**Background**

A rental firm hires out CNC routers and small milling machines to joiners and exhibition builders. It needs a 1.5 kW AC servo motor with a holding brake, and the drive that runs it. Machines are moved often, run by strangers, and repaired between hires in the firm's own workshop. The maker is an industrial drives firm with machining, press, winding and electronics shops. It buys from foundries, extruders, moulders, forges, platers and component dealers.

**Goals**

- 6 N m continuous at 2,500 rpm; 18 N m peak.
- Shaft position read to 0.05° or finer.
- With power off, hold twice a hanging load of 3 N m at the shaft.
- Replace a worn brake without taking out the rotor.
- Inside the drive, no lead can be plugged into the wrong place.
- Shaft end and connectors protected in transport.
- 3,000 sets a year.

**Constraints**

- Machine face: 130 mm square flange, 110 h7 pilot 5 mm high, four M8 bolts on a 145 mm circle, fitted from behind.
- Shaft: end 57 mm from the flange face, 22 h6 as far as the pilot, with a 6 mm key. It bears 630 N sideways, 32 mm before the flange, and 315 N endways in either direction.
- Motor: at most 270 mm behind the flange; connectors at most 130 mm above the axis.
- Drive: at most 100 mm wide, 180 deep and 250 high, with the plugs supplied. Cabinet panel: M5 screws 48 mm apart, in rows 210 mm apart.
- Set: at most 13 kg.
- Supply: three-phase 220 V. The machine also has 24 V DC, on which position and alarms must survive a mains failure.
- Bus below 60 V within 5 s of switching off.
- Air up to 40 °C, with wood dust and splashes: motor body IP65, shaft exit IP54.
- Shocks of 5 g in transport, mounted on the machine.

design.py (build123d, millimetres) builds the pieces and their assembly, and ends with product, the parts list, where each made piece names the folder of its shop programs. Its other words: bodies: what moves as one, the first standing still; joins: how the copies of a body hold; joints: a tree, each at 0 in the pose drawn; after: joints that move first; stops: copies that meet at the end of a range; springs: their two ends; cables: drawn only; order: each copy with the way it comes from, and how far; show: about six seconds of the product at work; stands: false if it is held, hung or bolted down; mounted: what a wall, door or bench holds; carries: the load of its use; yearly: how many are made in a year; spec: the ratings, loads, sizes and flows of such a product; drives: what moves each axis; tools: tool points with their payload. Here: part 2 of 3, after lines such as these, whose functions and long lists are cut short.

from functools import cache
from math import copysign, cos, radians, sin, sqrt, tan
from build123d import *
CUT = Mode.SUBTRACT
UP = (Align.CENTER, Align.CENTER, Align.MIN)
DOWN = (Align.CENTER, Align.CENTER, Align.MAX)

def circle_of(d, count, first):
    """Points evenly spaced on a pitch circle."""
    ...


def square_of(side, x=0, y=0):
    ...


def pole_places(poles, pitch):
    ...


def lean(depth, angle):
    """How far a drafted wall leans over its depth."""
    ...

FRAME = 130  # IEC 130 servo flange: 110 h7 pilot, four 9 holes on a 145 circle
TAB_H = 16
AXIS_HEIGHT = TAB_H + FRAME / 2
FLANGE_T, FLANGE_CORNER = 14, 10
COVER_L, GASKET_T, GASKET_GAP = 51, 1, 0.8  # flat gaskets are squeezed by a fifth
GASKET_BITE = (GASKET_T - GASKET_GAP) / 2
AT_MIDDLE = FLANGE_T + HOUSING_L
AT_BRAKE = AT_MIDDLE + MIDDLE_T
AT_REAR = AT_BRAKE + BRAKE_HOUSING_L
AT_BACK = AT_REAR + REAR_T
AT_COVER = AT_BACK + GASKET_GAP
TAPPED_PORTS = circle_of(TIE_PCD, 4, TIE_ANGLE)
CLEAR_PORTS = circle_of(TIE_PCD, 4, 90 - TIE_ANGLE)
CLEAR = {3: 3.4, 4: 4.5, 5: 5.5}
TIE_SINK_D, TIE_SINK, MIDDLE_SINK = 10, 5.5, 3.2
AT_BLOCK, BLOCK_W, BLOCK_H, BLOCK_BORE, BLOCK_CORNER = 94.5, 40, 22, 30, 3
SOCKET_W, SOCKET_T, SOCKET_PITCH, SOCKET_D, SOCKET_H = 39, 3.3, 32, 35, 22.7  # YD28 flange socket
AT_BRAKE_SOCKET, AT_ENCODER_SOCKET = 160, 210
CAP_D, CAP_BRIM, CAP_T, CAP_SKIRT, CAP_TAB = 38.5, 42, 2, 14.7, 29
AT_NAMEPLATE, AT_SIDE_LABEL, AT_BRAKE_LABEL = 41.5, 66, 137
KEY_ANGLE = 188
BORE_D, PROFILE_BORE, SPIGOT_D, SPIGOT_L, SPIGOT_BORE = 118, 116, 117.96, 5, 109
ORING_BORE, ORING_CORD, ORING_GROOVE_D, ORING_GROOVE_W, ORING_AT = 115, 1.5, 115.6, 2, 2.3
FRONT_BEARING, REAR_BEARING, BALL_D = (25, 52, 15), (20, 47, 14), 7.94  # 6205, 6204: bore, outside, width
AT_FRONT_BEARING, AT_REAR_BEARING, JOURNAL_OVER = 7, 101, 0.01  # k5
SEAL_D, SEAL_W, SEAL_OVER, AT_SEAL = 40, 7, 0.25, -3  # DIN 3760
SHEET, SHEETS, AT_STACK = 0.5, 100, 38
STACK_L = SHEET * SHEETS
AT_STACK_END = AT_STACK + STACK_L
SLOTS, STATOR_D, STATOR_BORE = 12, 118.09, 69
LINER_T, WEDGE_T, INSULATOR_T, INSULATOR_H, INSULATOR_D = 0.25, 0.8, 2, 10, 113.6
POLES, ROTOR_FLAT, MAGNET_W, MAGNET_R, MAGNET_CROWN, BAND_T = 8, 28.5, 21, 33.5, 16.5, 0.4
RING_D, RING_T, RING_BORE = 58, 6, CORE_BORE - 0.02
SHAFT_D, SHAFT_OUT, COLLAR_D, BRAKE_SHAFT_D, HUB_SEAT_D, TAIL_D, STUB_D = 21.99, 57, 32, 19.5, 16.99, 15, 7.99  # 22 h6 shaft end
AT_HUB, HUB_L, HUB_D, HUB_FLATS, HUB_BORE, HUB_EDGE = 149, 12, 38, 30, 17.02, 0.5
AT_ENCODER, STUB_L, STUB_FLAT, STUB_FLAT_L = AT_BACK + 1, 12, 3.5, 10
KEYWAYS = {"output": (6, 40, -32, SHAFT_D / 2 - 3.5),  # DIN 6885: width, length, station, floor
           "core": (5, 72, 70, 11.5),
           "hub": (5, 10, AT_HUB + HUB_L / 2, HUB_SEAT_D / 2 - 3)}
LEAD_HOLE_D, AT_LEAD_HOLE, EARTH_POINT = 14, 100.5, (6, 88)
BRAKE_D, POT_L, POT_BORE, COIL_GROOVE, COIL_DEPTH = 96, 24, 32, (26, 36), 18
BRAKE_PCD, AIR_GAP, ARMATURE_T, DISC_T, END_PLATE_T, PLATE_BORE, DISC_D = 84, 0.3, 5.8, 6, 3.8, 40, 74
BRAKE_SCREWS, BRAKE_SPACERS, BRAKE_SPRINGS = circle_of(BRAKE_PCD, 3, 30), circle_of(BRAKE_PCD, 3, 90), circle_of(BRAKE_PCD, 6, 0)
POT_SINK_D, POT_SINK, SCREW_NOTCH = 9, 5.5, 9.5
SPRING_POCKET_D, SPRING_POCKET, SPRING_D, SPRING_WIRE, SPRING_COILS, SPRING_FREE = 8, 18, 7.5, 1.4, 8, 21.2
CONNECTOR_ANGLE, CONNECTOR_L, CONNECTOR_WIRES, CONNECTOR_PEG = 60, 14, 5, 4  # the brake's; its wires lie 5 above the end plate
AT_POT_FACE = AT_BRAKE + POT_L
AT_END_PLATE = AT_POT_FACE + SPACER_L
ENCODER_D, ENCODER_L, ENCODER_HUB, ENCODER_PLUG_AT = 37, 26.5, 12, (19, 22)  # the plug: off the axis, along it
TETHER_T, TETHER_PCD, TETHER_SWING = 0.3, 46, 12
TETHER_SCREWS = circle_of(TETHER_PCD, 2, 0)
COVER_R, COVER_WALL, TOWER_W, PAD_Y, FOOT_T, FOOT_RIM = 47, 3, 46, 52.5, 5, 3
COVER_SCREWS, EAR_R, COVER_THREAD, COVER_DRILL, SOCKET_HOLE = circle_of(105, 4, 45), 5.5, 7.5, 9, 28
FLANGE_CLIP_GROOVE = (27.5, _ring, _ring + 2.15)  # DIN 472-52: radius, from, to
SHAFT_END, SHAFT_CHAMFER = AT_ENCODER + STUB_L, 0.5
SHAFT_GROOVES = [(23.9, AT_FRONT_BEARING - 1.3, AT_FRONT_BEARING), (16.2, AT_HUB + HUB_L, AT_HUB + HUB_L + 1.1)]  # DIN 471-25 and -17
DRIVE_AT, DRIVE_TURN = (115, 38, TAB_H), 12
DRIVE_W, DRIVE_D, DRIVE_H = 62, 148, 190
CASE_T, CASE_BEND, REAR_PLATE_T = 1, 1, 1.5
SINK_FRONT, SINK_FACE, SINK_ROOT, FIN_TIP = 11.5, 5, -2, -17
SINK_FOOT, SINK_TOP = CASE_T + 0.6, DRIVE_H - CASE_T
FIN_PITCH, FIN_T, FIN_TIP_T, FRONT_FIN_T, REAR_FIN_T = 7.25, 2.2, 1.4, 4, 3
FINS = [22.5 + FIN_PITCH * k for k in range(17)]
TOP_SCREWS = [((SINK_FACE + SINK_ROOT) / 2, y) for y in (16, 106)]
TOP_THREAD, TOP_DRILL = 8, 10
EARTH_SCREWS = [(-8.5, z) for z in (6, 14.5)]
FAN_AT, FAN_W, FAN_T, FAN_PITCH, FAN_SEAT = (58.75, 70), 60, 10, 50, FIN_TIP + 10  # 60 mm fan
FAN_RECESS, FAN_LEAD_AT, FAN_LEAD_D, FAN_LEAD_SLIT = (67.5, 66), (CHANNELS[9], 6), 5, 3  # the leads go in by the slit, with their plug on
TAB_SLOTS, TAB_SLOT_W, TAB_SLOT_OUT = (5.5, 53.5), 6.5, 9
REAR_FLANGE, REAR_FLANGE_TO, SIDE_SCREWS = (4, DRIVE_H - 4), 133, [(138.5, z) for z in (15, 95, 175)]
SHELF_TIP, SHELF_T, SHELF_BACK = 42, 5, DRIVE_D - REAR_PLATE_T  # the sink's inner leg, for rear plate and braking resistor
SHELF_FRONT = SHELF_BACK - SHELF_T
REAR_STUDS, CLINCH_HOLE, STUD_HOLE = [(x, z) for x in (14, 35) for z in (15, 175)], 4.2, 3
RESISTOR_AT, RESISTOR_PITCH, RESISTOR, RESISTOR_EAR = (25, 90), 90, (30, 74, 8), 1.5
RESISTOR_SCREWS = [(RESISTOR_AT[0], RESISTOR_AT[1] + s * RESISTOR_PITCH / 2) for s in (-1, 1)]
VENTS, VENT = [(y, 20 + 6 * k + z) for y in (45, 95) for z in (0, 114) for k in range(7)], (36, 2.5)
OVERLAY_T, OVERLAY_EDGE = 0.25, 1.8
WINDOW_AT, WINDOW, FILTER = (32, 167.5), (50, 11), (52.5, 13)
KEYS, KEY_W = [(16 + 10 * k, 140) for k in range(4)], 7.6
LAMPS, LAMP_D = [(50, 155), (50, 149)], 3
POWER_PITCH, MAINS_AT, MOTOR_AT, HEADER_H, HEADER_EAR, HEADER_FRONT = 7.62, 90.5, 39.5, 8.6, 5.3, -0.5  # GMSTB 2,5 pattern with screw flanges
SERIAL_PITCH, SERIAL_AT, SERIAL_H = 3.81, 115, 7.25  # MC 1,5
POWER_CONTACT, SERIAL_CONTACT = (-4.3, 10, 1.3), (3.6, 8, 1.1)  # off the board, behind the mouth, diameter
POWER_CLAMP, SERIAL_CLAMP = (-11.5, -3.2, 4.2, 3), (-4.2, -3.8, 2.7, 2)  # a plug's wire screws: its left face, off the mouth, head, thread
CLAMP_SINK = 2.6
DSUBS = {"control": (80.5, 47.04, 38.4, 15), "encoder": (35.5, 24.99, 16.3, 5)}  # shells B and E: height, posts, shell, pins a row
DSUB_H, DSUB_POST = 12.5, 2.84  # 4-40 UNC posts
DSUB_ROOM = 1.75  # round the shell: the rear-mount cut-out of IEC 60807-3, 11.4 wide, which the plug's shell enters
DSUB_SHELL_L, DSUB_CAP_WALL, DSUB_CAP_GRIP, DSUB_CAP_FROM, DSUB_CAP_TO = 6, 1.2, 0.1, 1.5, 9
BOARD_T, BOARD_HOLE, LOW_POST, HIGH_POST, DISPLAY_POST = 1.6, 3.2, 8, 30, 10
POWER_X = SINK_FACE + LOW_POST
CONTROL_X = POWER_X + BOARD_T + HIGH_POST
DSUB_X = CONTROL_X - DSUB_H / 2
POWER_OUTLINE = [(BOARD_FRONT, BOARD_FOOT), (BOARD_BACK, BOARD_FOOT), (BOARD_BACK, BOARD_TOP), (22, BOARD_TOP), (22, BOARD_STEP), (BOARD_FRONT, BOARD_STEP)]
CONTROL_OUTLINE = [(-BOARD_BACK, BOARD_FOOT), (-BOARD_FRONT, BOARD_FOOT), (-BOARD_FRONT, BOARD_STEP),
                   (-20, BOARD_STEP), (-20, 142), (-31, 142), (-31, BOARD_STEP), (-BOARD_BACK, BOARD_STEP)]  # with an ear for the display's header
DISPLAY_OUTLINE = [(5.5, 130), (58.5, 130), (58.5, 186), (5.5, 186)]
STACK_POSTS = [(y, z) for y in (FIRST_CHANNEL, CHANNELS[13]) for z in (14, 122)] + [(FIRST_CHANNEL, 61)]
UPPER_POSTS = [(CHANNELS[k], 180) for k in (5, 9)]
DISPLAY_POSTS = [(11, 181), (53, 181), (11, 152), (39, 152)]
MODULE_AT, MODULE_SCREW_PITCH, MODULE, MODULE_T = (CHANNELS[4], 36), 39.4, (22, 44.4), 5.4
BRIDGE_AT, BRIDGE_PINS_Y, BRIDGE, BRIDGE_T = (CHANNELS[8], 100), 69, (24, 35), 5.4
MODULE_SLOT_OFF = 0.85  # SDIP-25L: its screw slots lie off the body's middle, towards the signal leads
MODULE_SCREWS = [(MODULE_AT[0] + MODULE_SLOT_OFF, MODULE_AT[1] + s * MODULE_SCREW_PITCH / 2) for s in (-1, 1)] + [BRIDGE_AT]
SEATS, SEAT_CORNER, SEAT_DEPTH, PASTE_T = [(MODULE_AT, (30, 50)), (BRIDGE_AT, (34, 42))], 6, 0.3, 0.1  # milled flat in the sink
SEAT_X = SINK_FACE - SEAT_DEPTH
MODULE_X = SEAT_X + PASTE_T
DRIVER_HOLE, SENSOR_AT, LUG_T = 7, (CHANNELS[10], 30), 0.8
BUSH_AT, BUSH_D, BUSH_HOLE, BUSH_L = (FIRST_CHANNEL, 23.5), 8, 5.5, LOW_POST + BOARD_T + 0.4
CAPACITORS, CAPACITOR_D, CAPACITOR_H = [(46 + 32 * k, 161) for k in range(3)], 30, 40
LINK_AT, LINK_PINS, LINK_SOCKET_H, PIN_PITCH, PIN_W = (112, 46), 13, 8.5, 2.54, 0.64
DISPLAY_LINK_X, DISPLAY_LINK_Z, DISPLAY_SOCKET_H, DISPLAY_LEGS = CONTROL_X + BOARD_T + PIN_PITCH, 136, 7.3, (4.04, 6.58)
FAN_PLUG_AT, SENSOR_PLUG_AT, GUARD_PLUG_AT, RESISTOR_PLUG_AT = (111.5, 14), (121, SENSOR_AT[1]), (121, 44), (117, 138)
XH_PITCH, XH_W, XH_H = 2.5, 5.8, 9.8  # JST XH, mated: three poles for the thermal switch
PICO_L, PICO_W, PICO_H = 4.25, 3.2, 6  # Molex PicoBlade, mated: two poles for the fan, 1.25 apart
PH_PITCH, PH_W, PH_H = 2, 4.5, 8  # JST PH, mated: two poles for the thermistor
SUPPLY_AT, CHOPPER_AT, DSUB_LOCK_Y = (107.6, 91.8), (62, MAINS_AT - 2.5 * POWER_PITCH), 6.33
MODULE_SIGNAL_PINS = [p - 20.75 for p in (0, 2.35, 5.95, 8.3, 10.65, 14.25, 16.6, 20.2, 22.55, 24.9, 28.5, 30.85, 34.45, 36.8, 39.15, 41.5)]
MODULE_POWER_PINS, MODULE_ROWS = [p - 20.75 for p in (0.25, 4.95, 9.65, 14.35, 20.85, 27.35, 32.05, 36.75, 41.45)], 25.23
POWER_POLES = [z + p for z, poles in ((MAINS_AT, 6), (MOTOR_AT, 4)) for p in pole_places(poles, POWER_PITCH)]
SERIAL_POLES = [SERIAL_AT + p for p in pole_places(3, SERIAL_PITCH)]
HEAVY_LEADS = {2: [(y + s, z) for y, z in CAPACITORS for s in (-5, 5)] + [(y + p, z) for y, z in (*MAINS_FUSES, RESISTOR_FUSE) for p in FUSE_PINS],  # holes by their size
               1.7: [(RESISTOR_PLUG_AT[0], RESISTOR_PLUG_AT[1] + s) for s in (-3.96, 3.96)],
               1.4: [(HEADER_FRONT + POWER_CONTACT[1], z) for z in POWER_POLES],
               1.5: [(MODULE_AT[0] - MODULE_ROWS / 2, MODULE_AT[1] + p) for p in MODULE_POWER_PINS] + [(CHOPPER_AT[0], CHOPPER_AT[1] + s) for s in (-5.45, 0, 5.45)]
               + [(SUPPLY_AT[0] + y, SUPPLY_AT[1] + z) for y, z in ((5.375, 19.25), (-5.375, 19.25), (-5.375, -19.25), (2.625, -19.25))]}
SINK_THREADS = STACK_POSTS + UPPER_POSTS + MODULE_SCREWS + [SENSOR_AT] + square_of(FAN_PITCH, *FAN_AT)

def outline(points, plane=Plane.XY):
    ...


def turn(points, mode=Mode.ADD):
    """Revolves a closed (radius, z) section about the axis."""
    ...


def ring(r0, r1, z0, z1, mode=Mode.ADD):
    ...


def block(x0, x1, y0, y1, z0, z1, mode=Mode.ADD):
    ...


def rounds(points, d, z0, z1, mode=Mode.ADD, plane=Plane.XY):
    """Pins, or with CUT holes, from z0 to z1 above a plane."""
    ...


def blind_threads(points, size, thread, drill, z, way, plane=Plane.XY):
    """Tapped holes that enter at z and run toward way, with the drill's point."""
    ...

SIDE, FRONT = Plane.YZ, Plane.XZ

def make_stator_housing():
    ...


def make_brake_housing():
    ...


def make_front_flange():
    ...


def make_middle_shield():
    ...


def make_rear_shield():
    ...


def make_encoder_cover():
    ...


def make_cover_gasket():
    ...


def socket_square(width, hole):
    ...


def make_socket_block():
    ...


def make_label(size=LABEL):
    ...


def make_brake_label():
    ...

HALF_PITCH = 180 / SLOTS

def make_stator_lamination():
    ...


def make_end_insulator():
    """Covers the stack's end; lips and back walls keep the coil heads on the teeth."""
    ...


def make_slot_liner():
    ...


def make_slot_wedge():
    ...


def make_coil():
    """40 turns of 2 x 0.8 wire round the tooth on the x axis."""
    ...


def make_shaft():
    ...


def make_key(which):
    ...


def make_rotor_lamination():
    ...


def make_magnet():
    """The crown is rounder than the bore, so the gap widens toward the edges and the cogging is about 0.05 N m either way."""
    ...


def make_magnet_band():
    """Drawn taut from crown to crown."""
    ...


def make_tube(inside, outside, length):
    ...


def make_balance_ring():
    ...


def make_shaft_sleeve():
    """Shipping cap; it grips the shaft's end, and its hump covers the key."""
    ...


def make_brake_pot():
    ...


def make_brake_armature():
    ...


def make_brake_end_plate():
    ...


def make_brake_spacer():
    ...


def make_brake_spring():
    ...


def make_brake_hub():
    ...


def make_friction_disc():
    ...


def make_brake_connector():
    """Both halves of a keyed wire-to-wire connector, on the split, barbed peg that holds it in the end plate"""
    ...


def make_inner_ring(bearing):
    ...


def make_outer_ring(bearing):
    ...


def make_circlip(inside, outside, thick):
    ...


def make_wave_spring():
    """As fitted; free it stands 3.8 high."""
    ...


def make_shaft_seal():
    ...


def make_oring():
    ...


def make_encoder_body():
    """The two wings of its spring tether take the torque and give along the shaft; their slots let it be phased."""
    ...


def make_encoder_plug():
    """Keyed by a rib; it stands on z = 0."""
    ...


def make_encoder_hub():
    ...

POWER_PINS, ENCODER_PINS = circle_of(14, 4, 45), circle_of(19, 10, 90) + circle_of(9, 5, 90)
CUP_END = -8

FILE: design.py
def make_socket(pins, d):
    with BuildPart() as part:
        extrude(socket_square(SOCKET_W, 20), SOCKET_T)
        rounds([(0, 0)], SOCKET_D, SOCKET_T, SOCKET_H)
        rounds([(0, 0)], 25, -4, SOCKET_T)
        rounds([(0, 0)], 28, 8, SOCKET_H, CUT)
        block(-1.5, 1.5, 12.5, 14.5, 8, SOCKET_H - 2)
        rounds(pins, d, CUP_END, 17)
    return part.part


def make_socket_gasket():
    with BuildPart() as part:
        extrude(socket_square(SOCKET_W, BLOCK_BORE), GASKET_T)
    return part.part


def make_dust_cap():
    """Rubber cap with a pull tab; its tether runs down to the socket's gasket."""
    top = SOCKET_H + CAP_T
    with BuildPart() as part:
        with BuildSketch(Plane.XY.offset(SOCKET_H)):
            Circle(CAP_BRIM / 2)
            with Locations((-CAP_TAB / 2, 0)):
                SlotOverall(CAP_TAB, 10)
        extrude(amount=CAP_T)
        ring(SOCKET_D / 2 - 0.4, CAP_D / 2, SOCKET_H - CAP_SKIRT, SOCKET_H)
        ring(14, 17, top - 0.3, top, CUT)
        with BuildSketch(Plane.XZ):
            with Locations((SOCKET_W / 2, (top - GASKET_GAP) / 2)):
                Ellipse(9.5, (top + GASKET_GAP) / 2)
                Ellipse(8.3, (top - GASKET_GAP) / 2, mode=CUT)
                Rectangle(20, 40, align=(Align.MAX, Align.CENTER), mode=CUT)
        extrude(amount=3, both=True)
    return part.part


def make_brake_socket():
    with BuildPart() as part:
        turn([(0, -7), (6, -7), (6, 0), (8, 0), (8, 2), (7.5, 2.5), (6, 2.5), (6, 11), (0, 11)])
        rounds([(-2, 0), (2, 0)], 1.5, -9, -7)
    return part.part


def make_brake_plug():
    with BuildPart() as part:
        turn([(6, 3), (7.5, 3), (7.7, 3.5), (7.7, 13), (7.2, 13.5), (7.2, 15), (7.9, 15.5), (7.9, 19.5), (6.7, 20.5), (6.7, 29), (5, 30), (5, 36),
              (3, 36), (3, 24), (0, 24), (0, 11), (6, 11)])
        rounds(circle_of(14, 16, 0), 1.2, 21.5, 28, CUT)
        for side in (-1, 1):
            block(side * 4, side * 7.7, -2, 2, 31, 36)
        rounds([(-6, 33.5), (6, 33.5)], 3.2, -3.2, 3.2, plane=FRONT)
    return part.part


def make_grommet(hole, inside, long):
    with BuildPart() as part:
        r = hole / 2 + 0.15
        turn([(inside / 2, 1), (r + 1, 1), (r + 1, 0), (r, 0), (r, -long), (inside / 2, -long)])
    return part.part


def make_ring_lug(screw):
    with BuildPart() as part:
        ring(screw / 2 + 0.15, screw / 2 + 2, 0, LUG_T)
        block(-8, -screw / 2 - 1, -1.7, 1.7, 0, LUG_T)
        block(-11, -6, -1.7, 1.7, 0, 3.6)
    return part.part


# ================================================================ screws: origin under the head
def shank(d, length):
    turn([(0, 0), (d / 2, 0), (d / 2, 0.12 * d - length), (0.38 * d, -length), (0, -length)])


def hexagon(flats, z0, z1, mode=Mode.ADD):
    with BuildSketch(Plane.XY.offset(z0)) as sketch:
        RegularPolygon(flats / 2, 6, major_radius=False)
    extrude(sketch.sketch, z1 - z0, mode=mode)


def make_cap_screw(d, length):
    head, key = {4: (7, 3), 5: (8.5, 4)}[d]
    with BuildPart() as part:
        turn([(0, 0), (head / 2, 0), (head / 2, 0.9 * d), (head / 2 - 0.1 * d, d), (0, d)])
        shank(d, length)
        hexagon(key, 0.45 * d, d, CUT)
    return part.part


def domed_head(d, foot, rim, top, flat):
    with BuildSketch(Plane.XZ) as sketch:
        with BuildLine():
            Polyline((flat / 2, top), (0, top), (0, foot), (d / 2, foot), (d / 2, rim))
            RadiusArc((d / 2, rim), (flat / 2, top), -0.45 * d)
        make_face()
    revolve(sketch.sketch, Axis.Z)


def make_button_screw(length):
    with BuildPart() as part:
        domed_head(9.5, 0, 0.4, 2.75, 4.5)
        shank(5, length)
        hexagon(3, 0.8, 2.75, CUT)
    return part.part


def make_pan_screw(d, length, washers=False):
    """Cross-recessed pan head; washers: a captive plain and spring washer under it."""
    head, high = {3: (5.6, 2.4), 4: (8, 3.1)}[d]
    foot = 0.4 * d * washers
    with BuildPart() as part:
        domed_head(head, foot, foot + 0.45 * high, foot + high, 0.58 * head)
        if washers:
            rounds([(0, 0)], d + 4, 0, foot / 2)
            rounds([(0, 0)], head - 0.6, foot / 2, foot)
        shank(d, length - foot)
        for x, y in ((0.5, 0.12), (0.12, 0.5)):
            block(-x * d, x * d, -y * d, y * d, foot + 0.45 * high, foot + high, CUT)
    return part.part


def make_standoff(length, flats=5.5, d=3, stud=6):
    with BuildPart() as part:
        hexagon(flats, 0, length)
        shank(d, stud)
        rounds([(0, 0)], d, length - min(7, length - 1), length, CUT)
    return part.part


def make_clamp_screw(clamp):
    """The slotted screw that grips a wire in a terminal plug."""
    _, _, head, d = clamp
    with BuildPart() as part:
        Cylinder(head / 2, CLAMP_SINK - 0.5, align=UP)
        chamfer(part.faces().sort_by(Axis.Z)[-1].edges(), 0.2)
        shank(d, d)
        with Locations(Pos(0, 0, CLAMP_SINK - 0.5) * Rot(0, 0, 45)):
            Box(head, 0.2 * d, 0.8, align=DOWN, mode=CUT)
    return part.part


def make_nut():
    with BuildPart() as part:
        hexagon(5.5, 0, 2.4)
        rounds([(0, 0)], 3, 0, 2.4, CUT)
    return part.part


def make_clinch_nut():
    with BuildPart() as part:
        turn([(1.5, -0.9), (CLINCH_HOLE / 2, -0.9), (CLINCH_HOLE / 2, 0), (3.15, 0), (3.15, 1.5), (1.5, 1.5)])
    return part.part


def make_stud():
    with BuildPart() as part:
        Cylinder(STUD_HOLE / 2, 10, align=UP)
    return part.part


# ================================================================ drive: sink and case
def sink_corners():
    """The extrusion: a base with its inner leg, a thick fin at each end and seventeen tapered ones between."""
    points = [(SINK_FACE, SINK_FRONT), (SINK_FACE, SHELF_FRONT), (SHELF_TIP, SHELF_FRONT), (SHELF_TIP, SHELF_BACK), (SINK_FACE, SHELF_BACK),
              (SINK_FACE, DRIVE_D), (FIN_TIP, DRIVE_D), (FIN_TIP, DRIVE_D - REAR_FIN_T), (SINK_ROOT, DRIVE_D - REAR_FIN_T)]
    for y in reversed(FINS):
        points += [(SINK_ROOT, y + FIN_T / 2), (FIN_TIP, y + FIN_TIP_T / 2), (FIN_TIP, y - FIN_TIP_T / 2), (SINK_ROOT, y - FIN_T / 2)]
    return points + [(SINK_ROOT, SINK_FRONT + FRONT_FIN_T), (FIN_TIP, SINK_FRONT + FRONT_FIN_T), (FIN_TIP, SINK_FRONT)]


@cache
def sink_profile():
    with BuildSketch() as sketch:
        add(outline(sink_corners()))
        fillet(sketch.vertices(), 0.5)
    return sketch.sketch


def make_heat_sink():
    with BuildPart() as part:
        extrude(Pos(0, 0, SINK_FOOT) * sink_profile(), SINK_TOP - SINK_FOOT, dir=(0, 0, 1))
        with BuildSketch(SIDE.offset(FAN_SEAT)):
            with Locations(FAN_AT):
                Rectangle(*FAN_RECESS)
        extrude(amount=FIN_TIP - FAN_SEAT, mode=CUT)
        with BuildSketch(SIDE.offset(SEAT_X)):
            for place, size in SEATS:
                with Locations(place):
                    RectangleRounded(*size, SEAT_CORNER)
        extrude(amount=SEAT_DEPTH, mode=CUT)
        rounds(SINK_THREADS, 3, SINK_ROOT - 1, SINK_FACE, CUT, SIDE)
        rounds([BUSH_AT], 4, SINK_ROOT, SINK_FACE, CUT, SIDE)
        rounds(REAR_STUDS, CLEAR[3], -SHELF_BACK, -SHELF_FRONT, CUT, FRONT)
        rounds(RESISTOR_SCREWS, 3, -SHELF_BACK, -SHELF_FRONT, CUT, FRONT)
        rounds([FAN_LEAD_AT], FAN_LEAD_D, SINK_ROOT - 1, SINK_FACE, CUT, SIDE)
        block(SINK_ROOT - 0.3, SINK_FACE, FAN_LEAD_AT[0] - FAN_LEAD_SLIT / 2, FAN_LEAD_AT[0] + FAN_LEAD_SLIT / 2, 0, FAN_LEAD_AT[1], CUT)
        blind_threads(TOP_SCREWS, 3, TOP_THREAD, TOP_DRILL, SINK_TOP, -1)
        rounds(EARTH_SCREWS, 4, -SINK_FRONT, -SINK_FRONT - FRONT_FIN_T, CUT, FRONT)
    return part.part


def bent(path, thick, radius, plane):
    """The section of a strip whose outer face follows the path, with the metal on its left."""
    steps = [(b - a).normalized() for a, b in zip(map(Vector, path), map(Vector, path[1:]))]
    left = [Vector(-s.Y, s.X) * thick for s in steps]
    inner = [Vector(p) + shift for p, shift in zip(path, [left[0], *(a + b for a, b in zip(left, left[1:])), left[-1]])]
    with BuildSketch(plane) as sketch:
        with BuildLine():
            FilletPolyline(*path, radius=radius + thick)
            FilletPolyline(*inner, radius=radius)
            Line(path[0], inner[0])
            Line(path[-1], inner[-1])
        make_face()
    return sketch.sketch


def header_length(poles):
    return poles * POWER_PITCH + 2 * HEADER_EAR


def dsub_shell(width, more=0):
    """The D of a D-sub, upright, its long side to the left."""
    w, h = width / 2 + more, 3.95 + more
    with BuildSketch() as sketch:
        add(outline([(-h, -w - 0.4), (h, lean(2 * h, 10) - w - 0.4), (h, w + 0.4 - lean(2 * h, 10)), (-h, w + 0.4)]))
        fillet(sketch.vertices(), 2.4 + more / 2)
    return sketch.sketch


def front_openings():
    """What the front and its overlay both leave open, as (x, z)."""
    with BuildSketch() as sketch:
        for z, poles in ((MAINS_AT, 6), (MOTOR_AT, 4)):
            with Locations((POWER_X - HEADER_H / 2, z)):
                RectangleRounded(HEADER_H + 1, header_length(poles) + 1, 0.5)
        with Locations((CONTROL_X + BOARD_T + SERIAL_H / 2, SERIAL_AT)):
            RectangleRounded(SERIAL_H + 1, 3 * SERIAL_PITCH + 2.4, 0.5)
        for z, posts, shell, _ in DSUBS.values():
            with Locations((DSUB_X, z)):
                add(dsub_shell(shell, DSUB_ROOM))
                with GridLocations(0, posts, 1, 2):
                    Circle(1.6)
        with Locations(*KEYS):
            RectangleRounded(KEY_W + 0.8, KEY_W + 0.8, 1)
        with Locations(*LAMPS):
            Circle(LAMP_D / 2 + 0.4)
    return sketch.sketch


CASE_ROUND, CASE_GAP = CASE_BEND + CASE_T, 0.4
CASE_END, CASE_RETURN, CASE_RELIEF = DRIVE_D - REAR_PLATE_T - CASE_GAP, SINK_FRONT - CASE_GAP, DRIVE_W - CASE_ROUND - 0.6


def cover_front_holes():
    with BuildSketch() as sketch:
        add(front_openings())
        with Locations(WINDOW_AT):
            RectangleRounded(*WINDOW, 0.5)
        with Locations(*DISPLAY_POSTS):
            Circle(CLINCH_HOLE / 2)
    return sketch.sketch


def cover_side_holes():
    with BuildSketch() as sketch:
        with Locations(*VENTS):
            SlotOverall(*VENT)
        with Locations(*SIDE_SCREWS):
            Circle(CLEAR[3] / 2)
    return sketch.sketch


def make_drive_cover():
    """One blank: the right side, with top, bottom and front folded from it, and a return on the front."""
    edge = CASE_T + CASE_GAP
    with BuildPart() as part:
        extrude(bent([(0, 0), (DRIVE_W, 0), (DRIVE_W, DRIVE_H), (0, DRIVE_H)], CASE_T, CASE_BEND, FRONT.offset(-CASE_ROUND)), CASE_END - CASE_ROUND, dir=(0, 1, 0))
        for z in (0, DRIVE_H - CASE_T):
            block(0, CASE_RELIEF, 0, CASE_ROUND, z, z + CASE_T)
            block(SINK_ROOT, 0, SINK_FRONT, CASE_END, z, z + CASE_T)
        extrude(bent([(0, CASE_RETURN), (0, 0), (DRIVE_W, 0), (DRIVE_W, 2 * CASE_ROUND)], CASE_T, CASE_BEND, Plane.XY.offset(CASE_ROUND)), DRIVE_H - 2 * CASE_ROUND, dir=(0, 0, 1))
        extrude(bent([(0, CASE_RETURN), (0, 0), (CASE_RELIEF, 0)], CASE_T, CASE_BEND, Plane.XY.offset(edge)), DRIVE_H - 2 * edge, dir=(0, 0, 1))
        extrude(FRONT * cover_front_holes(), CASE_T, dir=(0, 1, 0), mode=CUT)
        extrude(SIDE.offset(DRIVE_W) * cover_side_holes(), CASE_T, dir=(-1, 0, 0), mode=CUT)
        rounds(TOP_SCREWS, CLEAR[3], DRIVE_H - CASE_T, DRIVE_H, CUT)
    return part.part


REAR_ROUND, REAR_RIGHT = 2 * REAR_PLATE_T, DRIVE_W - CASE_T


def rear_web():
    """The flat of the rear plate as (x, z). The drive is set down on two M5 screws in the lower tab"""
    left, right, foot = SINK_FACE + 0.6, REAR_RIGHT - REAR_ROUND - 1, CASE_T - CASE_GAP
    lower = [(left, foot), (SINK_ROOT, foot), (SINK_ROOT, -TAB_H), (REAR_RIGHT, -TAB_H), (REAR_RIGHT, foot), (right, foot)]
    with BuildSketch() as sketch:
        add(outline(lower + [(x, DRIVE_H - z) for x, z in reversed(lower)]))
        with Locations(*[(x, z) for x in TAB_SLOTS for z in (-TAB_SLOT_OUT - 10, DRIVE_H + TAB_SLOT_OUT + 10)]):
            SlotCenterToCenter(20, TAB_SLOT_W, rotation=90, mode=CUT)
        ends = sketch.vertices().group_by(Axis.Y)
        fillet(ends[0] + ends[-1], 1)
    return sketch.sketch


def make_rear_plate():
    z0, z1 = REAR_FLANGE
    with BuildPart() as part:
        extrude(FRONT.offset(-DRIVE_D) * rear_web(), REAR_PLATE_T, dir=(0, -1, 0))
        extrude(bent([(REAR_RIGHT, REAR_FLANGE_TO), (REAR_RIGHT, DRIVE_D), (SHELF_TIP, DRIVE_D)], REAR_PLATE_T, REAR_PLATE_T, Plane.XY.offset(z0)), z1 - z0, dir=(0, 0, 1))
        rounds(SIDE_SCREWS, CLINCH_HOLE, REAR_RIGHT - REAR_PLATE_T, REAR_RIGHT, CUT, SIDE)
        rounds(REAR_STUDS, STUD_HOLE, -DRIVE_D, -SHELF_BACK, CUT, FRONT)
    return part.part


def overlay_outline():
    with BuildSketch() as sketch:
        with Locations((DRIVE_W / 2, DRIVE_H / 2)):
            RectangleRounded(DRIVE_W - 2 * OVERLAY_EDGE, DRIVE_H - 2 * OVERLAY_EDGE, 1)
        add(front_openings(), mode=CUT)
        with Locations(WINDOW_AT):
            RectangleRounded(FILTER[0] + 0.2, FILTER[1] + 0.2, 0.6, mode=CUT)
    return sketch.sketch


def make_overlay():
    with BuildPart() as part:
        extrude(overlay_outline(), OVERLAY_T, dir=(0, 0, 1))
    return part.part


def make_display_filter():
    with BuildPart() as part:
        with BuildSketch():
            RectangleRounded(*FILTER, 0.5)
        extrude(amount=OVERLAY_T)
    return part.part


# ================================================================ drive: boards
def board_outline(corners):
    with BuildSketch() as sketch:
        add(outline(corners))
        fillet(sketch.vertices(), 1)
    return sketch.sketch


def make_board(corners, holes):
    with BuildPart() as part:
        extrude(board_outline(corners), BOARD_T, dir=(0, 0, 1))
        for size, places in holes.items():
            rounds(places, size, 0, BOARD_T, CUT)
    return part.part


def make_power_board():
    return make_board(POWER_OUTLINE, {BOARD_HOLE: STACK_POSTS + UPPER_POSTS, DRIVER_HOLE: MODULE_SCREWS, BUSH_HOLE: [BUSH_AT], **HEAVY_LEADS})


def make_control_board():
    locks = [(DSUB_LOCK_Y, z + s * posts / 2) for z, posts, _, _ in DSUBS.values() for s in (-1, 1)]
    return make_board(CONTROL_OUTLINE, {BOARD_HOLE: [(-y, z) for y, z in STACK_POSTS + locks], 1.2: [(-HEADER_FRONT - SERIAL_CONTACT[1], z) for z in SERIAL_POLES]})


def make_display_board():
    return make_board(DISPLAY_OUTLINE, {BOARD_HOLE: DISPLAY_POSTS})


# ================================================================ drive: bought parts
def make_power_module():
    """SDIP-25L: lies on the sink, its two rows of leads rise to the board."""
    with BuildPart() as part:
        with BuildSketch():
            Rectangle(*MODULE)
            with Locations((MODULE_SLOT_OFF, 0)), GridLocations(0, MODULE_SCREW_PITCH + 6, 1, 2):
                SlotCenterToCenter(6, 3.5, rotation=90, mode=CUT)
        extrude(amount=MODULE_T)
        row, rise = MODULE_ROWS / 2, POWER_X - MODULE_X
        for side, places, wide in ((1, MODULE_SIGNAL_PINS, 0.7), (-1, MODULE_POWER_PINS, 1.2)):
            with BuildSketch(*[FRONT.offset(-p) for p in places]):
                add(outline([(side * x, z) for x, z in ((10, 3), (row + 0.25, 3), (row + 0.25, rise), (row - 0.25, rise), (row - 0.25, 3.5), (10, 3.5))]))
            extrude(amount=wide / 2, both=True)
    return part.part


def make_rectifier():
    reach = BRIDGE_PINS_Y - BRIDGE_AT[0]
    with BuildPart() as part:
        Box(*BRIDGE, BRIDGE_T, align=UP)
        rounds([(0, 0)], CLEAR[3], 0, BRIDGE_T, CUT)
        for k in range(-2, 3):
            block(reach, -11, 7.5 * k - 0.5, 7.5 * k + 0.5, 3, 3.7)
            block(reach - 0.35, reach + 0.35, 7.5 * k - 0.5, 7.5 * k + 0.5, 3, POWER_X - MODULE_X)
    return part.part


def make_paste(size, screws=()):
    """A film of thermal compound, as it lies once the screws are tight."""
    with BuildPart() as part:
        Box(*size, PASTE_T, align=UP)
        for place in screws:
            rounds([place], CLEAR[3], 0, PASTE_T, CUT)
    return part.part


def make_earth_bush():
    """Its neck is soldered in the board and stands proud of it, so that the screw clamps only metal."""
    with BuildPart() as part:
        ring(2.15, BUSH_D / 2, 0, LOW_POST)
        ring(2.15, BUSH_HOLE / 2 - 0.05, LOW_POST, BUSH_L)
    return part.part


def make_capacitor():
    with BuildPart() as part:
        r = CAPACITOR_D / 2
        turn([(0, 0), (r, 0), (r, 3), (r - 0.8, 4), (r, 5), (r, CAPACITOR_H - 1), (r - 1, CAPACITOR_H), (r - 3, CAPACITOR_H), (r - 3, CAPACITOR_H - 0.5), (0, CAPACITOR_H - 0.5)])
    return part.part


def make_contact(height, leg, d):
    """A header's pin, bent down through the board."""
    with BuildPart() as part:
        with BuildLine() as path:
            FilletPolyline((height, 1), (height, leg), (-copysign(BOARD_T + 1.2, height), leg), radius=d)
        with BuildSketch(Plane((height, 1, 0), z_dir=(0, 1, 0))):
            Circle(d / 2)
        sweep(path=path.line)
    return part.part


def contact_ways(contact, places):
    """Holes for the pins, and the slots that their legs slide into from behind."""
    height, leg, d = contact
    rounds([(height, z) for z in places], d, -0.5, -leg, CUT, FRONT)
    for z in places:
        block(0, height + copysign(d / 2 + 0.1, height), leg - d, leg + 3, z - d / 2 - 0.1, z + d / 2 + 0.1, CUT)


def clamp_ways(clamp, places):
    """Seats for a plug's wire screws, which a lip keeps in, each with a hole for a test probe beside it."""
    x, y, head, d = clamp
    for size, start, end in ((head - 0.5, 0, CLAMP_SINK), (head + 0.2, 0.4, CLAMP_SINK), (d, 0, CLAMP_SINK + d + 0.5)):
        rounds([(y, z) for z in places], size, x + start, x + end, CUT, SIDE)
    for z in places:
        block(x, x + 2, y - head / 2 - 1.8, y - head / 2 - 0.9, z - d / 4, z + d / 4, CUT)


def make_power_header(poles):
    """Upright, the board at x = 0 and the mouth at y = 0."""
    half = poles * POWER_PITCH / 2
    with BuildPart() as part:
        block(-HEADER_H, 0, 0, 11.7, -half - HEADER_EAR, half + HEADER_EAR)
        block(-7.4, -1.2, 0, 8.2, 0.4 - half, half - 0.4, CUT)
        contact_ways(POWER_CONTACT, pole_places(poles, POWER_PITCH))
    return part.part


def make_power_plug(poles):
    half, places = poles * POWER_PITCH / 2, pole_places(poles, POWER_PITCH)
    ears = [(-HEADER_H / 2, s * (half + 3)) for s in (-1, 1)]
    with BuildPart() as part:
        block(-11.5, 3.5, -9, 0, -half, half)
        block(-7.8, -0.8, -9, 0, -half - HEADER_EAR - 0.5, half + HEADER_EAR + 0.5)
        block(-7.42, -1.18, 0, 8, 0.4 - half, half - 0.4)
        block(-11.5, -5.5, -9, -8, -half, half, CUT)
        for z in places:
            block(-3.5, 2, -9, -2, z - 2.4, z + 2.4, CUT)
        clamp_ways(POWER_CLAMP, places)
        rounds(ears, 3.4, 6, 9, CUT, FRONT)
        contact_ways(POWER_CONTACT, places)
    return part.part


def make_serial_header():
    half = 1.5 * SERIAL_PITCH
    with BuildPart() as part:
        block(0, SERIAL_H, 0, 9.2, -half - 0.7, half + 0.7)
        block(0.9, 6.3, 0, 6.7, -half, half, CUT)
        contact_ways(SERIAL_CONTACT, pole_places(3, SERIAL_PITCH))
    return part.part


def make_serial_plug():
    half, places = 1.5 * SERIAL_PITCH, pole_places(3, SERIAL_PITCH)
    with BuildPart() as part:
        extrude(outline([(6.9, 0), (-2.5, 0), (-4.2, -1.7), (-4.2, -7.5), (1, -9.5), (6.9, -9.5)], Plane.XY.offset(-half)), 2 * half, dir=(0, 0, 1))
        block(0.88, 6.32, 0, 6.5, -half, half)
        for z in places:
            block(2, 5.8, -9.5, -3, z - 1.4, z + 1.4, CUT)
        clamp_ways(SERIAL_CLAMP, places)
        contact_ways(SERIAL_CONTACT, places)
    return part.part


def make_dsub(which):
    """Right-angle high-density socket, without its solder tails; z points out of the front"""
    _, posts, shell, row = DSUBS[which]
    with BuildPart() as part:
        Box(DSUB_H, posts + 5.9, 9.5, align=DOWN)
        extrude(dsub_shell(shell), 6, dir=(0, 0, 1))
        rounds([(1.98 * k, y + 0.57 * (1 if k else -1)) for k in (-1, 0, 1) for y in pole_places(row - (k == 1 and row > 5), 2.29)], 1.1, 2, 6, CUT)
        rounds([(0, s * posts / 2) for s in (-1, 1)], DSUB_POST, -6, 0, CUT)
    return part.part


def make_dsub_cap(which):
    """Pushed over the socket's shell, between its posts; it stands out for the fingers."""
    shell = DSUBS[which][2]
    with BuildPart() as part:
        extrude(Pos(0, 0, DSUB_CAP_FROM) * dsub_shell(shell, DSUB_CAP_WALL), DSUB_CAP_TO - DSUB_CAP_FROM, dir=(0, 0, 1))
        extrude(Pos(0, 0, DSUB_CAP_FROM) * dsub_shell(shell, -DSUB_CAP_GRIP), DSUB_SHELL_L - DSUB_CAP_FROM, dir=(0, 0, 1), mode=CUT)
    return part.part


def make_link_header():
    with BuildPart() as part:
        for z in (0, HIGH_POST - LINK_SOCKET_H - 2.5):
            block(-2.5, 2.5, -PIN_PITCH * LINK_PINS / 2, PIN_PITCH * LINK_PINS / 2, z, z + 2.5)
        with GridLocations(PIN_PITCH, PIN_PITCH, 2, LINK_PINS):
            Box(PIN_W, PIN_W, HIGH_POST - 2.5, align=UP)
    return part.part


def make_display_header():
    """On the control board at x = 0; its pins point to the front."""
    with BuildPart() as part:
        block(0, 2 * PIN_PITCH, 0, 2.5, -1.5 * PIN_PITCH, 1.5 * PIN_PITCH)
        for z in pole_places(3, PIN_PITCH):
            for x, leg in zip((PIN_PITCH / 2, 1.5 * PIN_PITCH), DISPLAY_LEGS):
                block(x - PIN_W / 2, x + PIN_W / 2, -6, leg + PIN_W / 2, z - PIN_W / 2, z + PIN_W / 2)
                block(0, x, leg - PIN_W / 2, leg + PIN_W / 2, z - PIN_W / 2, z + PIN_W / 2)
    return part.part


def make_pin_socket(pins, height):
    """Two rows; a funnel leads each pin in from 0.8 aside."""
    with BuildPart() as part:
        Box(5, PIN_PITCH * pins + 0.5, height, align=UP)
        with Locations((0, 0, height)):
            with GridLocations(PIN_PITCH, PIN_PITCH, 2, pins):
                Box(PIN_W, PIN_W, 6.5, align=DOWN, mode=CUT)
                Cone(PIN_W / 4, 1.15, 1.2, align=DOWN, mode=CUT)
    return part.part


def make_wire_plug(poles, pitch=XH_PITCH, wide=XH_W, high=XH_H):
    long = (poles + 1) * pitch
    with BuildPart() as part:
        Box(long, wide, high - 2.8, align=UP)
        Box(long - 1.8, wide - 1.6, high, align=UP)
    return part.part


def make_key_switch():
    with BuildPart() as part:
        with BuildSketch(Plane.XY.offset(6)):
            RectangleRounded(KEY_W, KEY_W, 0.8)
        extrude(amount=DISPLAY_POST + OVERLAY_T + 0.4 - 6)
        chamfer(part.faces().sort_by(Axis.Z)[-1].edges(), 0.3)
        Box(6, 6, 3.5, align=UP)
        Cylinder(1.7, 6, align=UP)
    return part.part


def make_lamp():
    with BuildPart() as part:
        Cylinder(LAMP_D / 2, DISPLAY_POST + 0.8, align=UP)
        fillet(part.faces().sort_by(Axis.Z)[-1].edges(), 1.2)
        Cylinder(2, 6, align=UP)
    return part.part


def make_fan_frame():
    with BuildPart() as part:
        with BuildSketch():
            RectangleRounded(FAN_W, FAN_W, 4)
            Circle(FAN_W / 2 - 1.2, mode=CUT)
        extrude(amount=FAN_T)
        with PolarLocations(0, 2, 45, 180):
            Box(FAN_W, 3, 1.2, align=UP)
        Cylinder(13, 1.2, align=UP)
        Cylinder(1.5, 7, align=UP)
        rounds(square_of(FAN_PITCH), CLEAR[3], 0, FAN_T, CUT)
    return part.part


def make_fan_impeller():
    with BuildPart() as part:
        rounds([(0, 0)], 26, 1.7, FAN_T - 0.5)
        with Locations(*[Rot(0, 0, 360 * k / 7) * Pos(19.2, 0, 5.6) * Rot(28, 0, 0) for k in range(7)]):
            Box(16, 13, 0.8)
        rounds([(0, 0)], 3.04, 0, 7, CUT)
    return part.part

def make_fan_guard():
    """Four wire rings under two wires that are bent to a V, with an eye at each end."""
    wire, end = 1.6, FAN_PITCH / 2 - 2.2
    with BuildPart() as part:
        for k in range(4):
            with Locations((0, 0, wire / 2)):
                Torus(8 + 6 * k, wire / 2 - 0.05)
        for side in (-1, 1):
            with BuildLine(Plane.XY.offset(wire)) as path:
                FilletPolyline((-end, side * end), (0, 0), (end, side * end), radius=6)
            with BuildSketch(path.line ^ 0):
                Circle(wire / 2)
            sweep(path=path.line)
        rounds(square_of(FAN_PITCH), 7, 0, wire)
        rounds(square_of(FAN_PITCH), 3.6, 0, wire, CUT)
    return part.part


def make_brake_resistor():
    wide, long, thick = RESISTOR
    with BuildPart() as part:
        Box(wide, RESISTOR_PITCH + 10, RESISTOR_EAR, align=UP)
        Box(wide, long, thick, align=UP)
        with Locations(*[(x, 0, thick) for x in pole_places(4, 6)]):
            Box(2, long, 1, align=DOWN, mode=CUT)
        rounds([(0, y) for y in pole_places(2, RESISTOR_PITCH)], CLEAR[3], 0, RESISTOR_EAR, CUT)
    return part.part


# ================================================================ places
MOTOR = Location(Plane((0, 0, AXIS_HEIGHT), x_dir=(-1, 0, 0), z_dir=(0, 1, 0)))
ROTOR = MOTOR * Rot(0, 0, KEY_ANGLE)
DRIVE = Pos(*DRIVE_AT) * Rot(0, 0, DRIVE_TURN)
FLIP = Rot(180, 0, 0)
BLOCK_TOP = FRAME / 2 + GASKET_GAP + BLOCK_H
POWER_SOCKET_Y, ENCODER_SOCKET_Y = BLOCK_TOP + GASKET_GAP, PAD_Y + GASKET_GAP


def at(station, x=0, y=0):
    return MOTOR * Pos(x, y, station)


def on_rotor(station, x=0):
    return ROTOR * Pos(x, 0, station)


def on_top(height, station, x=0, along=0):
    """Upright on the motor, height above its axis."""
    return Pos(x, station + along, AXIS_HEIGHT + height)


def in_drive(x, y, z):
    return DRIVE * Pos(x, y, z)


def rightward(x, y, z):
    """In the drive, z to the right, as the power board lies."""
    return in_drive(x, y, z) * Location(SIDE)


def leftward(x, y, z):
    return rightward(x, y, z) * Rot(0, 180, 0)


def forward(x, y, z):
    return in_drive(x, y, z) * Location(FRONT)


def backward(x, y, z):
    return forward(x, y, z) * Rot(0, 180, 0)


if __name__ == "__main__":
    stator_sheet, rotor_sheet, insulator, coil = make_stator_lamination(), make_rotor_lamination(), make_end_insulator(), make_coil()
    liner, wedge, magnet, balance_ring, oring = make_slot_liner(), make_slot_wedge(), make_magnet(), make_balance_ring(), make_oring()
    spacer, spring, gasket, cap, label = make_brake_spacer(), make_brake_spring(), make_socket_gasket(), make_dust_cap(), make_label()
    flange_screw, shield_screw, tie_screw, brake_screw = make_cap_screw(5, 20), make_button_screw(16), make_cap_screw(5, 65), make_cap_screw(5, 30)
    screw_m4, block_screw, socket_screw = make_cap_screw(4, 12), make_pan_screw(3, 32, True), make_pan_screw(3, 10, True)
    screw_m3, module_screw, fan_screw, earth_screw = make_pan_screw(3, 6), make_pan_screw(3, 10), make_pan_screw(3, 22), make_pan_screw(4, 8, True)
    short_screw, plate_screw = make_pan_screw(3, 5), make_cap_screw(4, 25)
    low_post, high_post, display_post = make_standoff(LOW_POST), make_standoff(HIGH_POST), make_tube(3, CLINCH_HOLE, DISPLAY_POST)
    jack_post, clinch_nut, stud, nut = make_standoff(4.8, 4.75, DSUB_POST), make_clinch_nut(), make_stud(), make_nut()
    key_switch, lamp, capacitor = make_key_switch(), make_lamp(), make_capacitor()
    power_pin, serial_pin = make_contact(*POWER_CONTACT), make_contact(*SERIAL_CONTACT)
    power_clamp, serial_clamp = make_clamp_screw(POWER_CLAMP), make_clamp_screw(SERIAL_CLAMP)
    teeth, power_top = [360 * k / SLOTS for k in range(SLOTS)], POWER_X + BOARD_T
    assembly = Compound(children=[
        at(0) * make_front_flange(),  # Front flange-1
        at(FLANGE_T) * make_stator_housing(),  # Stator housing-1
        at(AT_MIDDLE) * make_middle_shield(),  # Middle shield-1
        at(AT_BRAKE) * make_brake_housing(),  # Brake housing-1
        at(AT_REAR) * make_rear_shield(),  # Rear shield-1
        at(AT_BACK - GASKET_BITE) * make_cover_gasket(),  # Cover gasket-1
        at(AT_COVER) * make_encoder_cover(),  # Encoder cover-1
        *[at(z) * oring for z in (FLANGE_T + ORING_AT, AT_MIDDLE - ORING_AT, AT_BRAKE + ORING_AT, AT_REAR - ORING_AT)],  # O-ring
        *[at(TIE_SINK, *p) * FLIP * flange_screw for p in TAPPED_PORTS],  # Flange screw
        *[at(AT_BRAKE - MIDDLE_SINK, *p) * shield_screw for p in TAPPED_PORTS],  # Shield screw
        *[at(AT_BACK - TIE_SINK, *p) * tie_screw for p in CLEAR_PORTS],  # Tie screw
        *[at(AT_COVER + FOOT_T, *p) * screw_m4 for p in COVER_SCREWS],  # Cover screw
        *[at(AT_STACK + SHEET * k) * stator_sheet for k in range(SHEETS)],  # Stator lamination
        *[place * insulator for place in (at(AT_STACK) * FLIP, at(AT_STACK_END))],  # End insulator
        *[at(AT_STACK - INSULATOR_T) * Rot(0, 0, a + HALF_PITCH) * liner for a in teeth],  # Slot liner
        *[at(AT_STACK - INSULATOR_T) * Rot(0, 0, a + HALF_PITCH) * wedge for a in teeth],  # Slot wedge
        *[at(AT_STACK + STACK_L / 2) * Rot(0, 0, a) * coil for a in teeth],  # Stator coil
        on_rotor(0) * make_shaft(),  # Shaft-1
        *[on_rotor(AT_STACK + SHEET * k) * rotor_sheet for k in range(SHEETS)],  # Rotor lamination
        *[on_rotor(z) * balance_ring for z in (AT_STACK - RING_T, AT_STACK_END)],  # Balance ring
        *[on_rotor(AT_STACK) * Rot(0, 0, 360 * k / POLES) * magnet for k in range(POLES)],  # Rotor magnet
        on_rotor(AT_STACK) * make_magnet_band(),  # Magnet band-1
        on_rotor(*KEYWAYS["output"][2:]) * make_key("output"),  # Output key-1
        on_rotor(-SHAFT_OUT) * make_shaft_sleeve(),  # Shaft sleeve-1
        at(AT_SEAL) * make_shaft_seal(),  # Shaft seal-1
        at(AT_FRONT_BEARING) * make_outer_ring(FRONT_BEARING),  # Front bearing outer-1
        at(AT_FRONT_BEARING) * make_inner_ring(FRONT_BEARING),  # Front bearing inner-1
        at(AT_REAR_BEARING) * make_outer_ring(REAR_BEARING),  # Rear bearing outer-1
        at(AT_REAR_BEARING) * make_inner_ring(REAR_BEARING),  # Rear bearing inner-1
        at(FLANGE_CLIP_GROOVE[1]) * make_circlip(46, 2 * FLANGE_CLIP_GROOVE[0], 2),  # Bore circlip-1
        at(AT_FRONT_BEARING - 1.2) * make_circlip(SHAFT_GROOVES[0][0], 30, 1.2),  # Bearing circlip-1
        at(AT_MIDDLE) * make_wave_spring(),  # Wave spring-1
        at(AT_BRAKE) * make_brake_pot(),  # Brake pot-1
        at(AT_POT_FACE - COIL_DEPTH) * make_tube(2 * COIL_GROOVE[0] + 0.2, 2 * COIL_GROOVE[1] - 0.2, COIL_DEPTH - 0.5),  # Brake coil-1
        *[at(AT_POT_FACE - SPRING_POCKET, *p) * spring for p in BRAKE_SPRINGS],  # Brake spring
        *[at(AT_POT_FACE, *p) * spacer for p in BRAKE_SPACERS],  # Brake spacer
        at(AT_POT_FACE + AIR_GAP) * make_brake_armature(),  # Brake armature-1
        on_rotor(AT_END_PLATE - DISC_T) * make_friction_disc(),  # Friction disc-1
        at(AT_END_PLATE) * make_brake_end_plate(),  # Brake end plate-1
        *[at(AT_END_PLATE + END_PLATE_T, *p) * plate_screw for p in BRAKE_SPACERS],  # End plate screw
        at(AT_END_PLATE + END_PLATE_T) * Rot(0, 0, CONNECTOR_ANGLE) * Pos(BRAKE_PCD / 2, 0) * make_brake_connector(),  # Brake connector-1
        *[at(AT_POT_FACE - POT_SINK, *p) * brake_screw for p in BRAKE_SCREWS],  # Brake screw
        on_rotor(AT_HUB + HUB_L) * FLIP * make_brake_hub(),  # Brake hub-1
        on_rotor(*KEYWAYS["hub"][2:]) * make_key("hub"),  # Hub key-1
        at(AT_HUB + HUB_L) * make_circlip(SHAFT_GROOVES[1][0], 21, 1),  # Hub circlip-1
        *[at(AT_BACK + TETHER_T, *p) * short_screw for p in TETHER_SCREWS],  # Tether screw
        at(AT_ENCODER) * make_encoder_body(),  # Encoder body-1
        on_rotor(AT_ENCODER) * make_encoder_hub(),  # Encoder hub-1
        on_top(ENCODER_PLUG_AT[0], AT_ENCODER + ENCODER_PLUG_AT[1]) * make_encoder_plug(),  # Encoder plug-1
        at(SHAFT_END + 5) * screw_m4,  # Encoder screw-1
        on_top(FRAME / 2 + GASKET_GAP, AT_BLOCK) * make_socket_block(),  # Socket block-1
        on_top(FRAME / 2 - GASKET_BITE, AT_BLOCK) * gasket,  # Block gasket-1
        *[on_top(h - GASKET_BITE, z) * gasket for h, z in ((BLOCK_TOP, AT_BLOCK), (PAD_Y, AT_ENCODER_SOCKET))],  # Socket gasket
        on_top(POWER_SOCKET_Y, AT_BLOCK) * make_socket(POWER_PINS, 3),  # Power socket-1
        on_top(ENCODER_SOCKET_Y, AT_ENCODER_SOCKET) * make_socket(ENCODER_PINS, 1.5),  # Encoder socket-1
        *[on_top(h, z) * cap for h, z in ((POWER_SOCKET_Y, AT_BLOCK), (ENCODER_SOCKET_Y, AT_ENCODER_SOCKET))],  # Dust cap
        *[on_top(POWER_SOCKET_Y + SOCKET_T, AT_BLOCK, *p) * block_screw for p in square_of(SOCKET_PITCH)],  # Block screw
        *[on_top(ENCODER_SOCKET_Y + SOCKET_T, AT_ENCODER_SOCKET, *p) * socket_screw for p in square_of(SOCKET_PITCH)],  # Socket screw
        on_top(FRAME / 2, AT_LEAD_HOLE) * make_grommet(LEAD_HOLE_D, 10, (FRAME - PROFILE_BORE) / 2),  # Motor grommet-1
        on_top(FRAME / 2, EARTH_POINT[1], -EARTH_POINT[0]) * Rot(0, 0, 180) * make_ring_lug(4),  # Earth lug-1
        on_top(FRAME / 2 + LUG_T, EARTH_POINT[1], -EARTH_POINT[0]) * earth_screw,  # Motor earth screw-1
        on_top(FRAME / 2, AT_BRAKE_SOCKET) * make_brake_socket(),  # Brake socket-1
        on_top(FRAME / 2, AT_BRAKE_SOCKET) * make_brake_plug(),  # Brake plug-1
        *[place * label for place in (on_top(FRAME / 2, AT_NAMEPLATE), Pos(-FRAME / 2, AT_SIDE_LABEL, AXIS_HEIGHT) * Rot(0, -90, 0))],  # Label
        on_top(FRAME / 2, AT_BRAKE_LABEL) * make_brake_label(),  # Brake label-1
        DRIVE * make_heat_sink(),  # Heat sink-1
        DRIVE * make_drive_cover(),  # Drive cover-1
        DRIVE * make_rear_plate(),  # Rear plate-1
        forward(0, 0, 0) * make_overlay(),  # Overlay-1
        forward(WINDOW_AT[0], 0, WINDOW_AT[1]) * make_display_filter(),  # Display filter-1
        *[in_drive(*p, DRIVE_H) * screw_m3 for p in TOP_SCREWS],  # Top screw
        *[rightward(DRIVE_W, *p) * short_screw for p in SIDE_SCREWS],  # Side screw
        *[leftward(REAR_RIGHT - REAR_PLATE_T, *p) * clinch_nut for p in SIDE_SCREWS],  # Clinch nut
        *[forward(x, SINK_FRONT, z) * earth_screw for x, z in EARTH_SCREWS],  # Earth screw
        leftward(FAN_SEAT, *FAN_AT) * make_fan_frame(),  # Fan frame-1
        leftward(FAN_SEAT, *FAN_AT) * make_fan_impeller(),  # Fan impeller-1
        leftward(FIN_TIP, *FAN_AT) * make_fan_guard(),  # Fan guard-1
        *[leftward(FIN_TIP - 1.6, *p) * fan_screw for p in square_of(FAN_PITCH, *FAN_AT)],  # Fan screw
        rightward(SINK_FACE, *FAN_LEAD_AT) * make_grommet(FAN_LEAD_D, 2.6, SINK_FACE - SINK_ROOT),  # Fan grommet-1
        *[forward(x, DRIVE_D, z) * stud for x, z in REAR_STUDS],  # Rear plate stud
        *[forward(x, SHELF_FRONT, z) * nut for x, z in REAR_STUDS],  # Rear plate nut
        forward(RESISTOR_AT[0], SHELF_FRONT, RESISTOR_AT[1]) * make_paste((RESISTOR[0], RESISTOR_PITCH + 10), [(0, y) for y in pole_places(2, RESISTOR_PITCH)]),  # Resistor paste-1
        forward(RESISTOR_AT[0], SHELF_FRONT - PASTE_T, RESISTOR_AT[1]) * make_brake_resistor(),  # Braking resistor-1
        *[forward(x, SHELF_FRONT - PASTE_T - RESISTOR_EAR, z) * screw_m3 for x, z in RESISTOR_SCREWS],  # Resistor screw
        rightward(SINK_FACE, *SENSOR_AT) * Rot(0, 0, 180) * make_ring_lug(3),  # Sink thermistor-1
        rightward(SINK_FACE + LUG_T, *SENSOR_AT) * screw_m3,  # Thermistor screw-1
        rightward(SEAT_X, *MODULE_AT) * make_paste(MODULE, [(MODULE_SLOT_OFF, y) for y in pole_places(2, MODULE_SCREW_PITCH)]),  # Module paste-1
        rightward(SEAT_X, *BRIDGE_AT) * make_paste(BRIDGE, [(0, 0)]),  # Rectifier paste-1
        *[rightward(SINK_FACE, *p) * low_post for p in STACK_POSTS + UPPER_POSTS],  # Low standoff
        rightward(POWER_X, 0, 0) * make_power_board(),  # Power board-1
        rightward(MODULE_X, *MODULE_AT) * make_power_module(),  # Power module-1
        rightward(MODULE_X, *BRIDGE_AT) * make_rectifier(),  # Rectifier-1
        *[rightward(MODULE_X + MODULE_T, *p) * module_screw for p in MODULE_SCREWS],  # Module screw
        rightward(SINK_FACE, *BUSH_AT) * make_earth_bush(),  # Earth bush-1
        rightward(SINK_FACE + BUSH_L, *BUSH_AT) * make_pan_screw(4, 20, True),  # Earth bush screw-1
        *[rightward(power_top, *p) * capacitor for p in CAPACITORS],  # Bus capacitor
        in_drive(POWER_X, HEADER_FRONT, MAINS_AT) * make_power_header(6),  # Mains header-1
        in_drive(POWER_X, HEADER_FRONT, MAINS_AT) * make_power_plug(6),  # Mains plug-1
        in_drive(POWER_X, HEADER_FRONT, MOTOR_AT) * make_power_header(4),  # Motor header-1
        in_drive(POWER_X, HEADER_FRONT, MOTOR_AT) * make_power_plug(4),  # Motor plug-1
        *[in_drive(POWER_X, HEADER_FRONT, z) * power_pin for z in POWER_POLES],  # Power pin
        *[leftward(POWER_X + POWER_CLAMP[0] + CLAMP_SINK, HEADER_FRONT + POWER_CLAMP[1], z) * power_clamp for z in POWER_POLES[:6]],  # Mains plug screw
        *[leftward(POWER_X + POWER_CLAMP[0] + CLAMP_SINK, HEADER_FRONT + POWER_CLAMP[1], z) * power_clamp for z in POWER_POLES[6:]],  # Motor plug screw
        rightward(power_top, *LINK_AT) * make_link_header(),  # Link header-1
        rightward(power_top, *FAN_PLUG_AT) * make_wire_plug(2, PICO_L / 3, PICO_W, PICO_H),  # Fan connector-1
        rightward(power_top, *SENSOR_PLUG_AT) * Rot(0, 0, 90) * make_wire_plug(2, PH_PITCH, PH_W, PH_H),  # Thermistor connector-1
        rightward(power_top, *GUARD_PLUG_AT) * Rot(0, 0, 90) * make_wire_plug(3),  # Thermal switch connector-1
        rightward(power_top, *RESISTOR_PLUG_AT) * Rot(0, 0, 90) * make_wire_plug(2, 3.96, 8.5, 13),  # Resistor connector-1
        *[rightward(power_top, *p) * high_post for p in STACK_POSTS],  # High standoff
        *[rightward(power_top, *p) * screw_m3 for p in UPPER_POSTS],  # Power board screw
        leftward(CONTROL_X + BOARD_T, 0, 0) * make_control_board(),  # Control board-1
        *[rightward(CONTROL_X + BOARD_T, *p) * screw_m3 for p in STACK_POSTS],  # Control board screw
        leftward(CONTROL_X, *LINK_AT) * make_pin_socket(LINK_PINS, LINK_SOCKET_H),  # Link socket-1
        forward(DSUB_X, CASE_T, DSUBS["control"][0]) * make_dsub("control"),  # Control D-sub-1
        forward(DSUB_X, CASE_T, DSUBS["encoder"][0]) * make_dsub("encoder"),  # Encoder D-sub-1
        forward(DSUB_X, CASE_T, DSUBS["control"][0]) * make_dsub_cap("control"),  # Control D-sub cap-1
        forward(DSUB_X, CASE_T, DSUBS["encoder"][0]) * make_dsub_cap("encoder"),  # Encoder D-sub cap-1
        *[forward(DSUB_X, -OVERLAY_T, z + s * posts / 2) * jack_post for z, posts, _, _ in DSUBS.values() for s in (-1, 1)],  # Jack post
        in_drive(CONTROL_X + BOARD_T, HEADER_FRONT, SERIAL_AT) * make_serial_header(),  # Serial header-1
        in_drive(CONTROL_X + BOARD_T, HEADER_FRONT, SERIAL_AT) * make_serial_plug(),  # Serial plug-1
        *[in_drive(CONTROL_X + BOARD_T, HEADER_FRONT, z) * serial_pin for z in SERIAL_POLES],  # Serial pin
        *[leftward(CONTROL_X + BOARD_T + SERIAL_CLAMP[0] + CLAMP_SINK, HEADER_FRONT + SERIAL_CLAMP[1], z) * serial_clamp for z in SERIAL_POLES],  # Serial plug screw
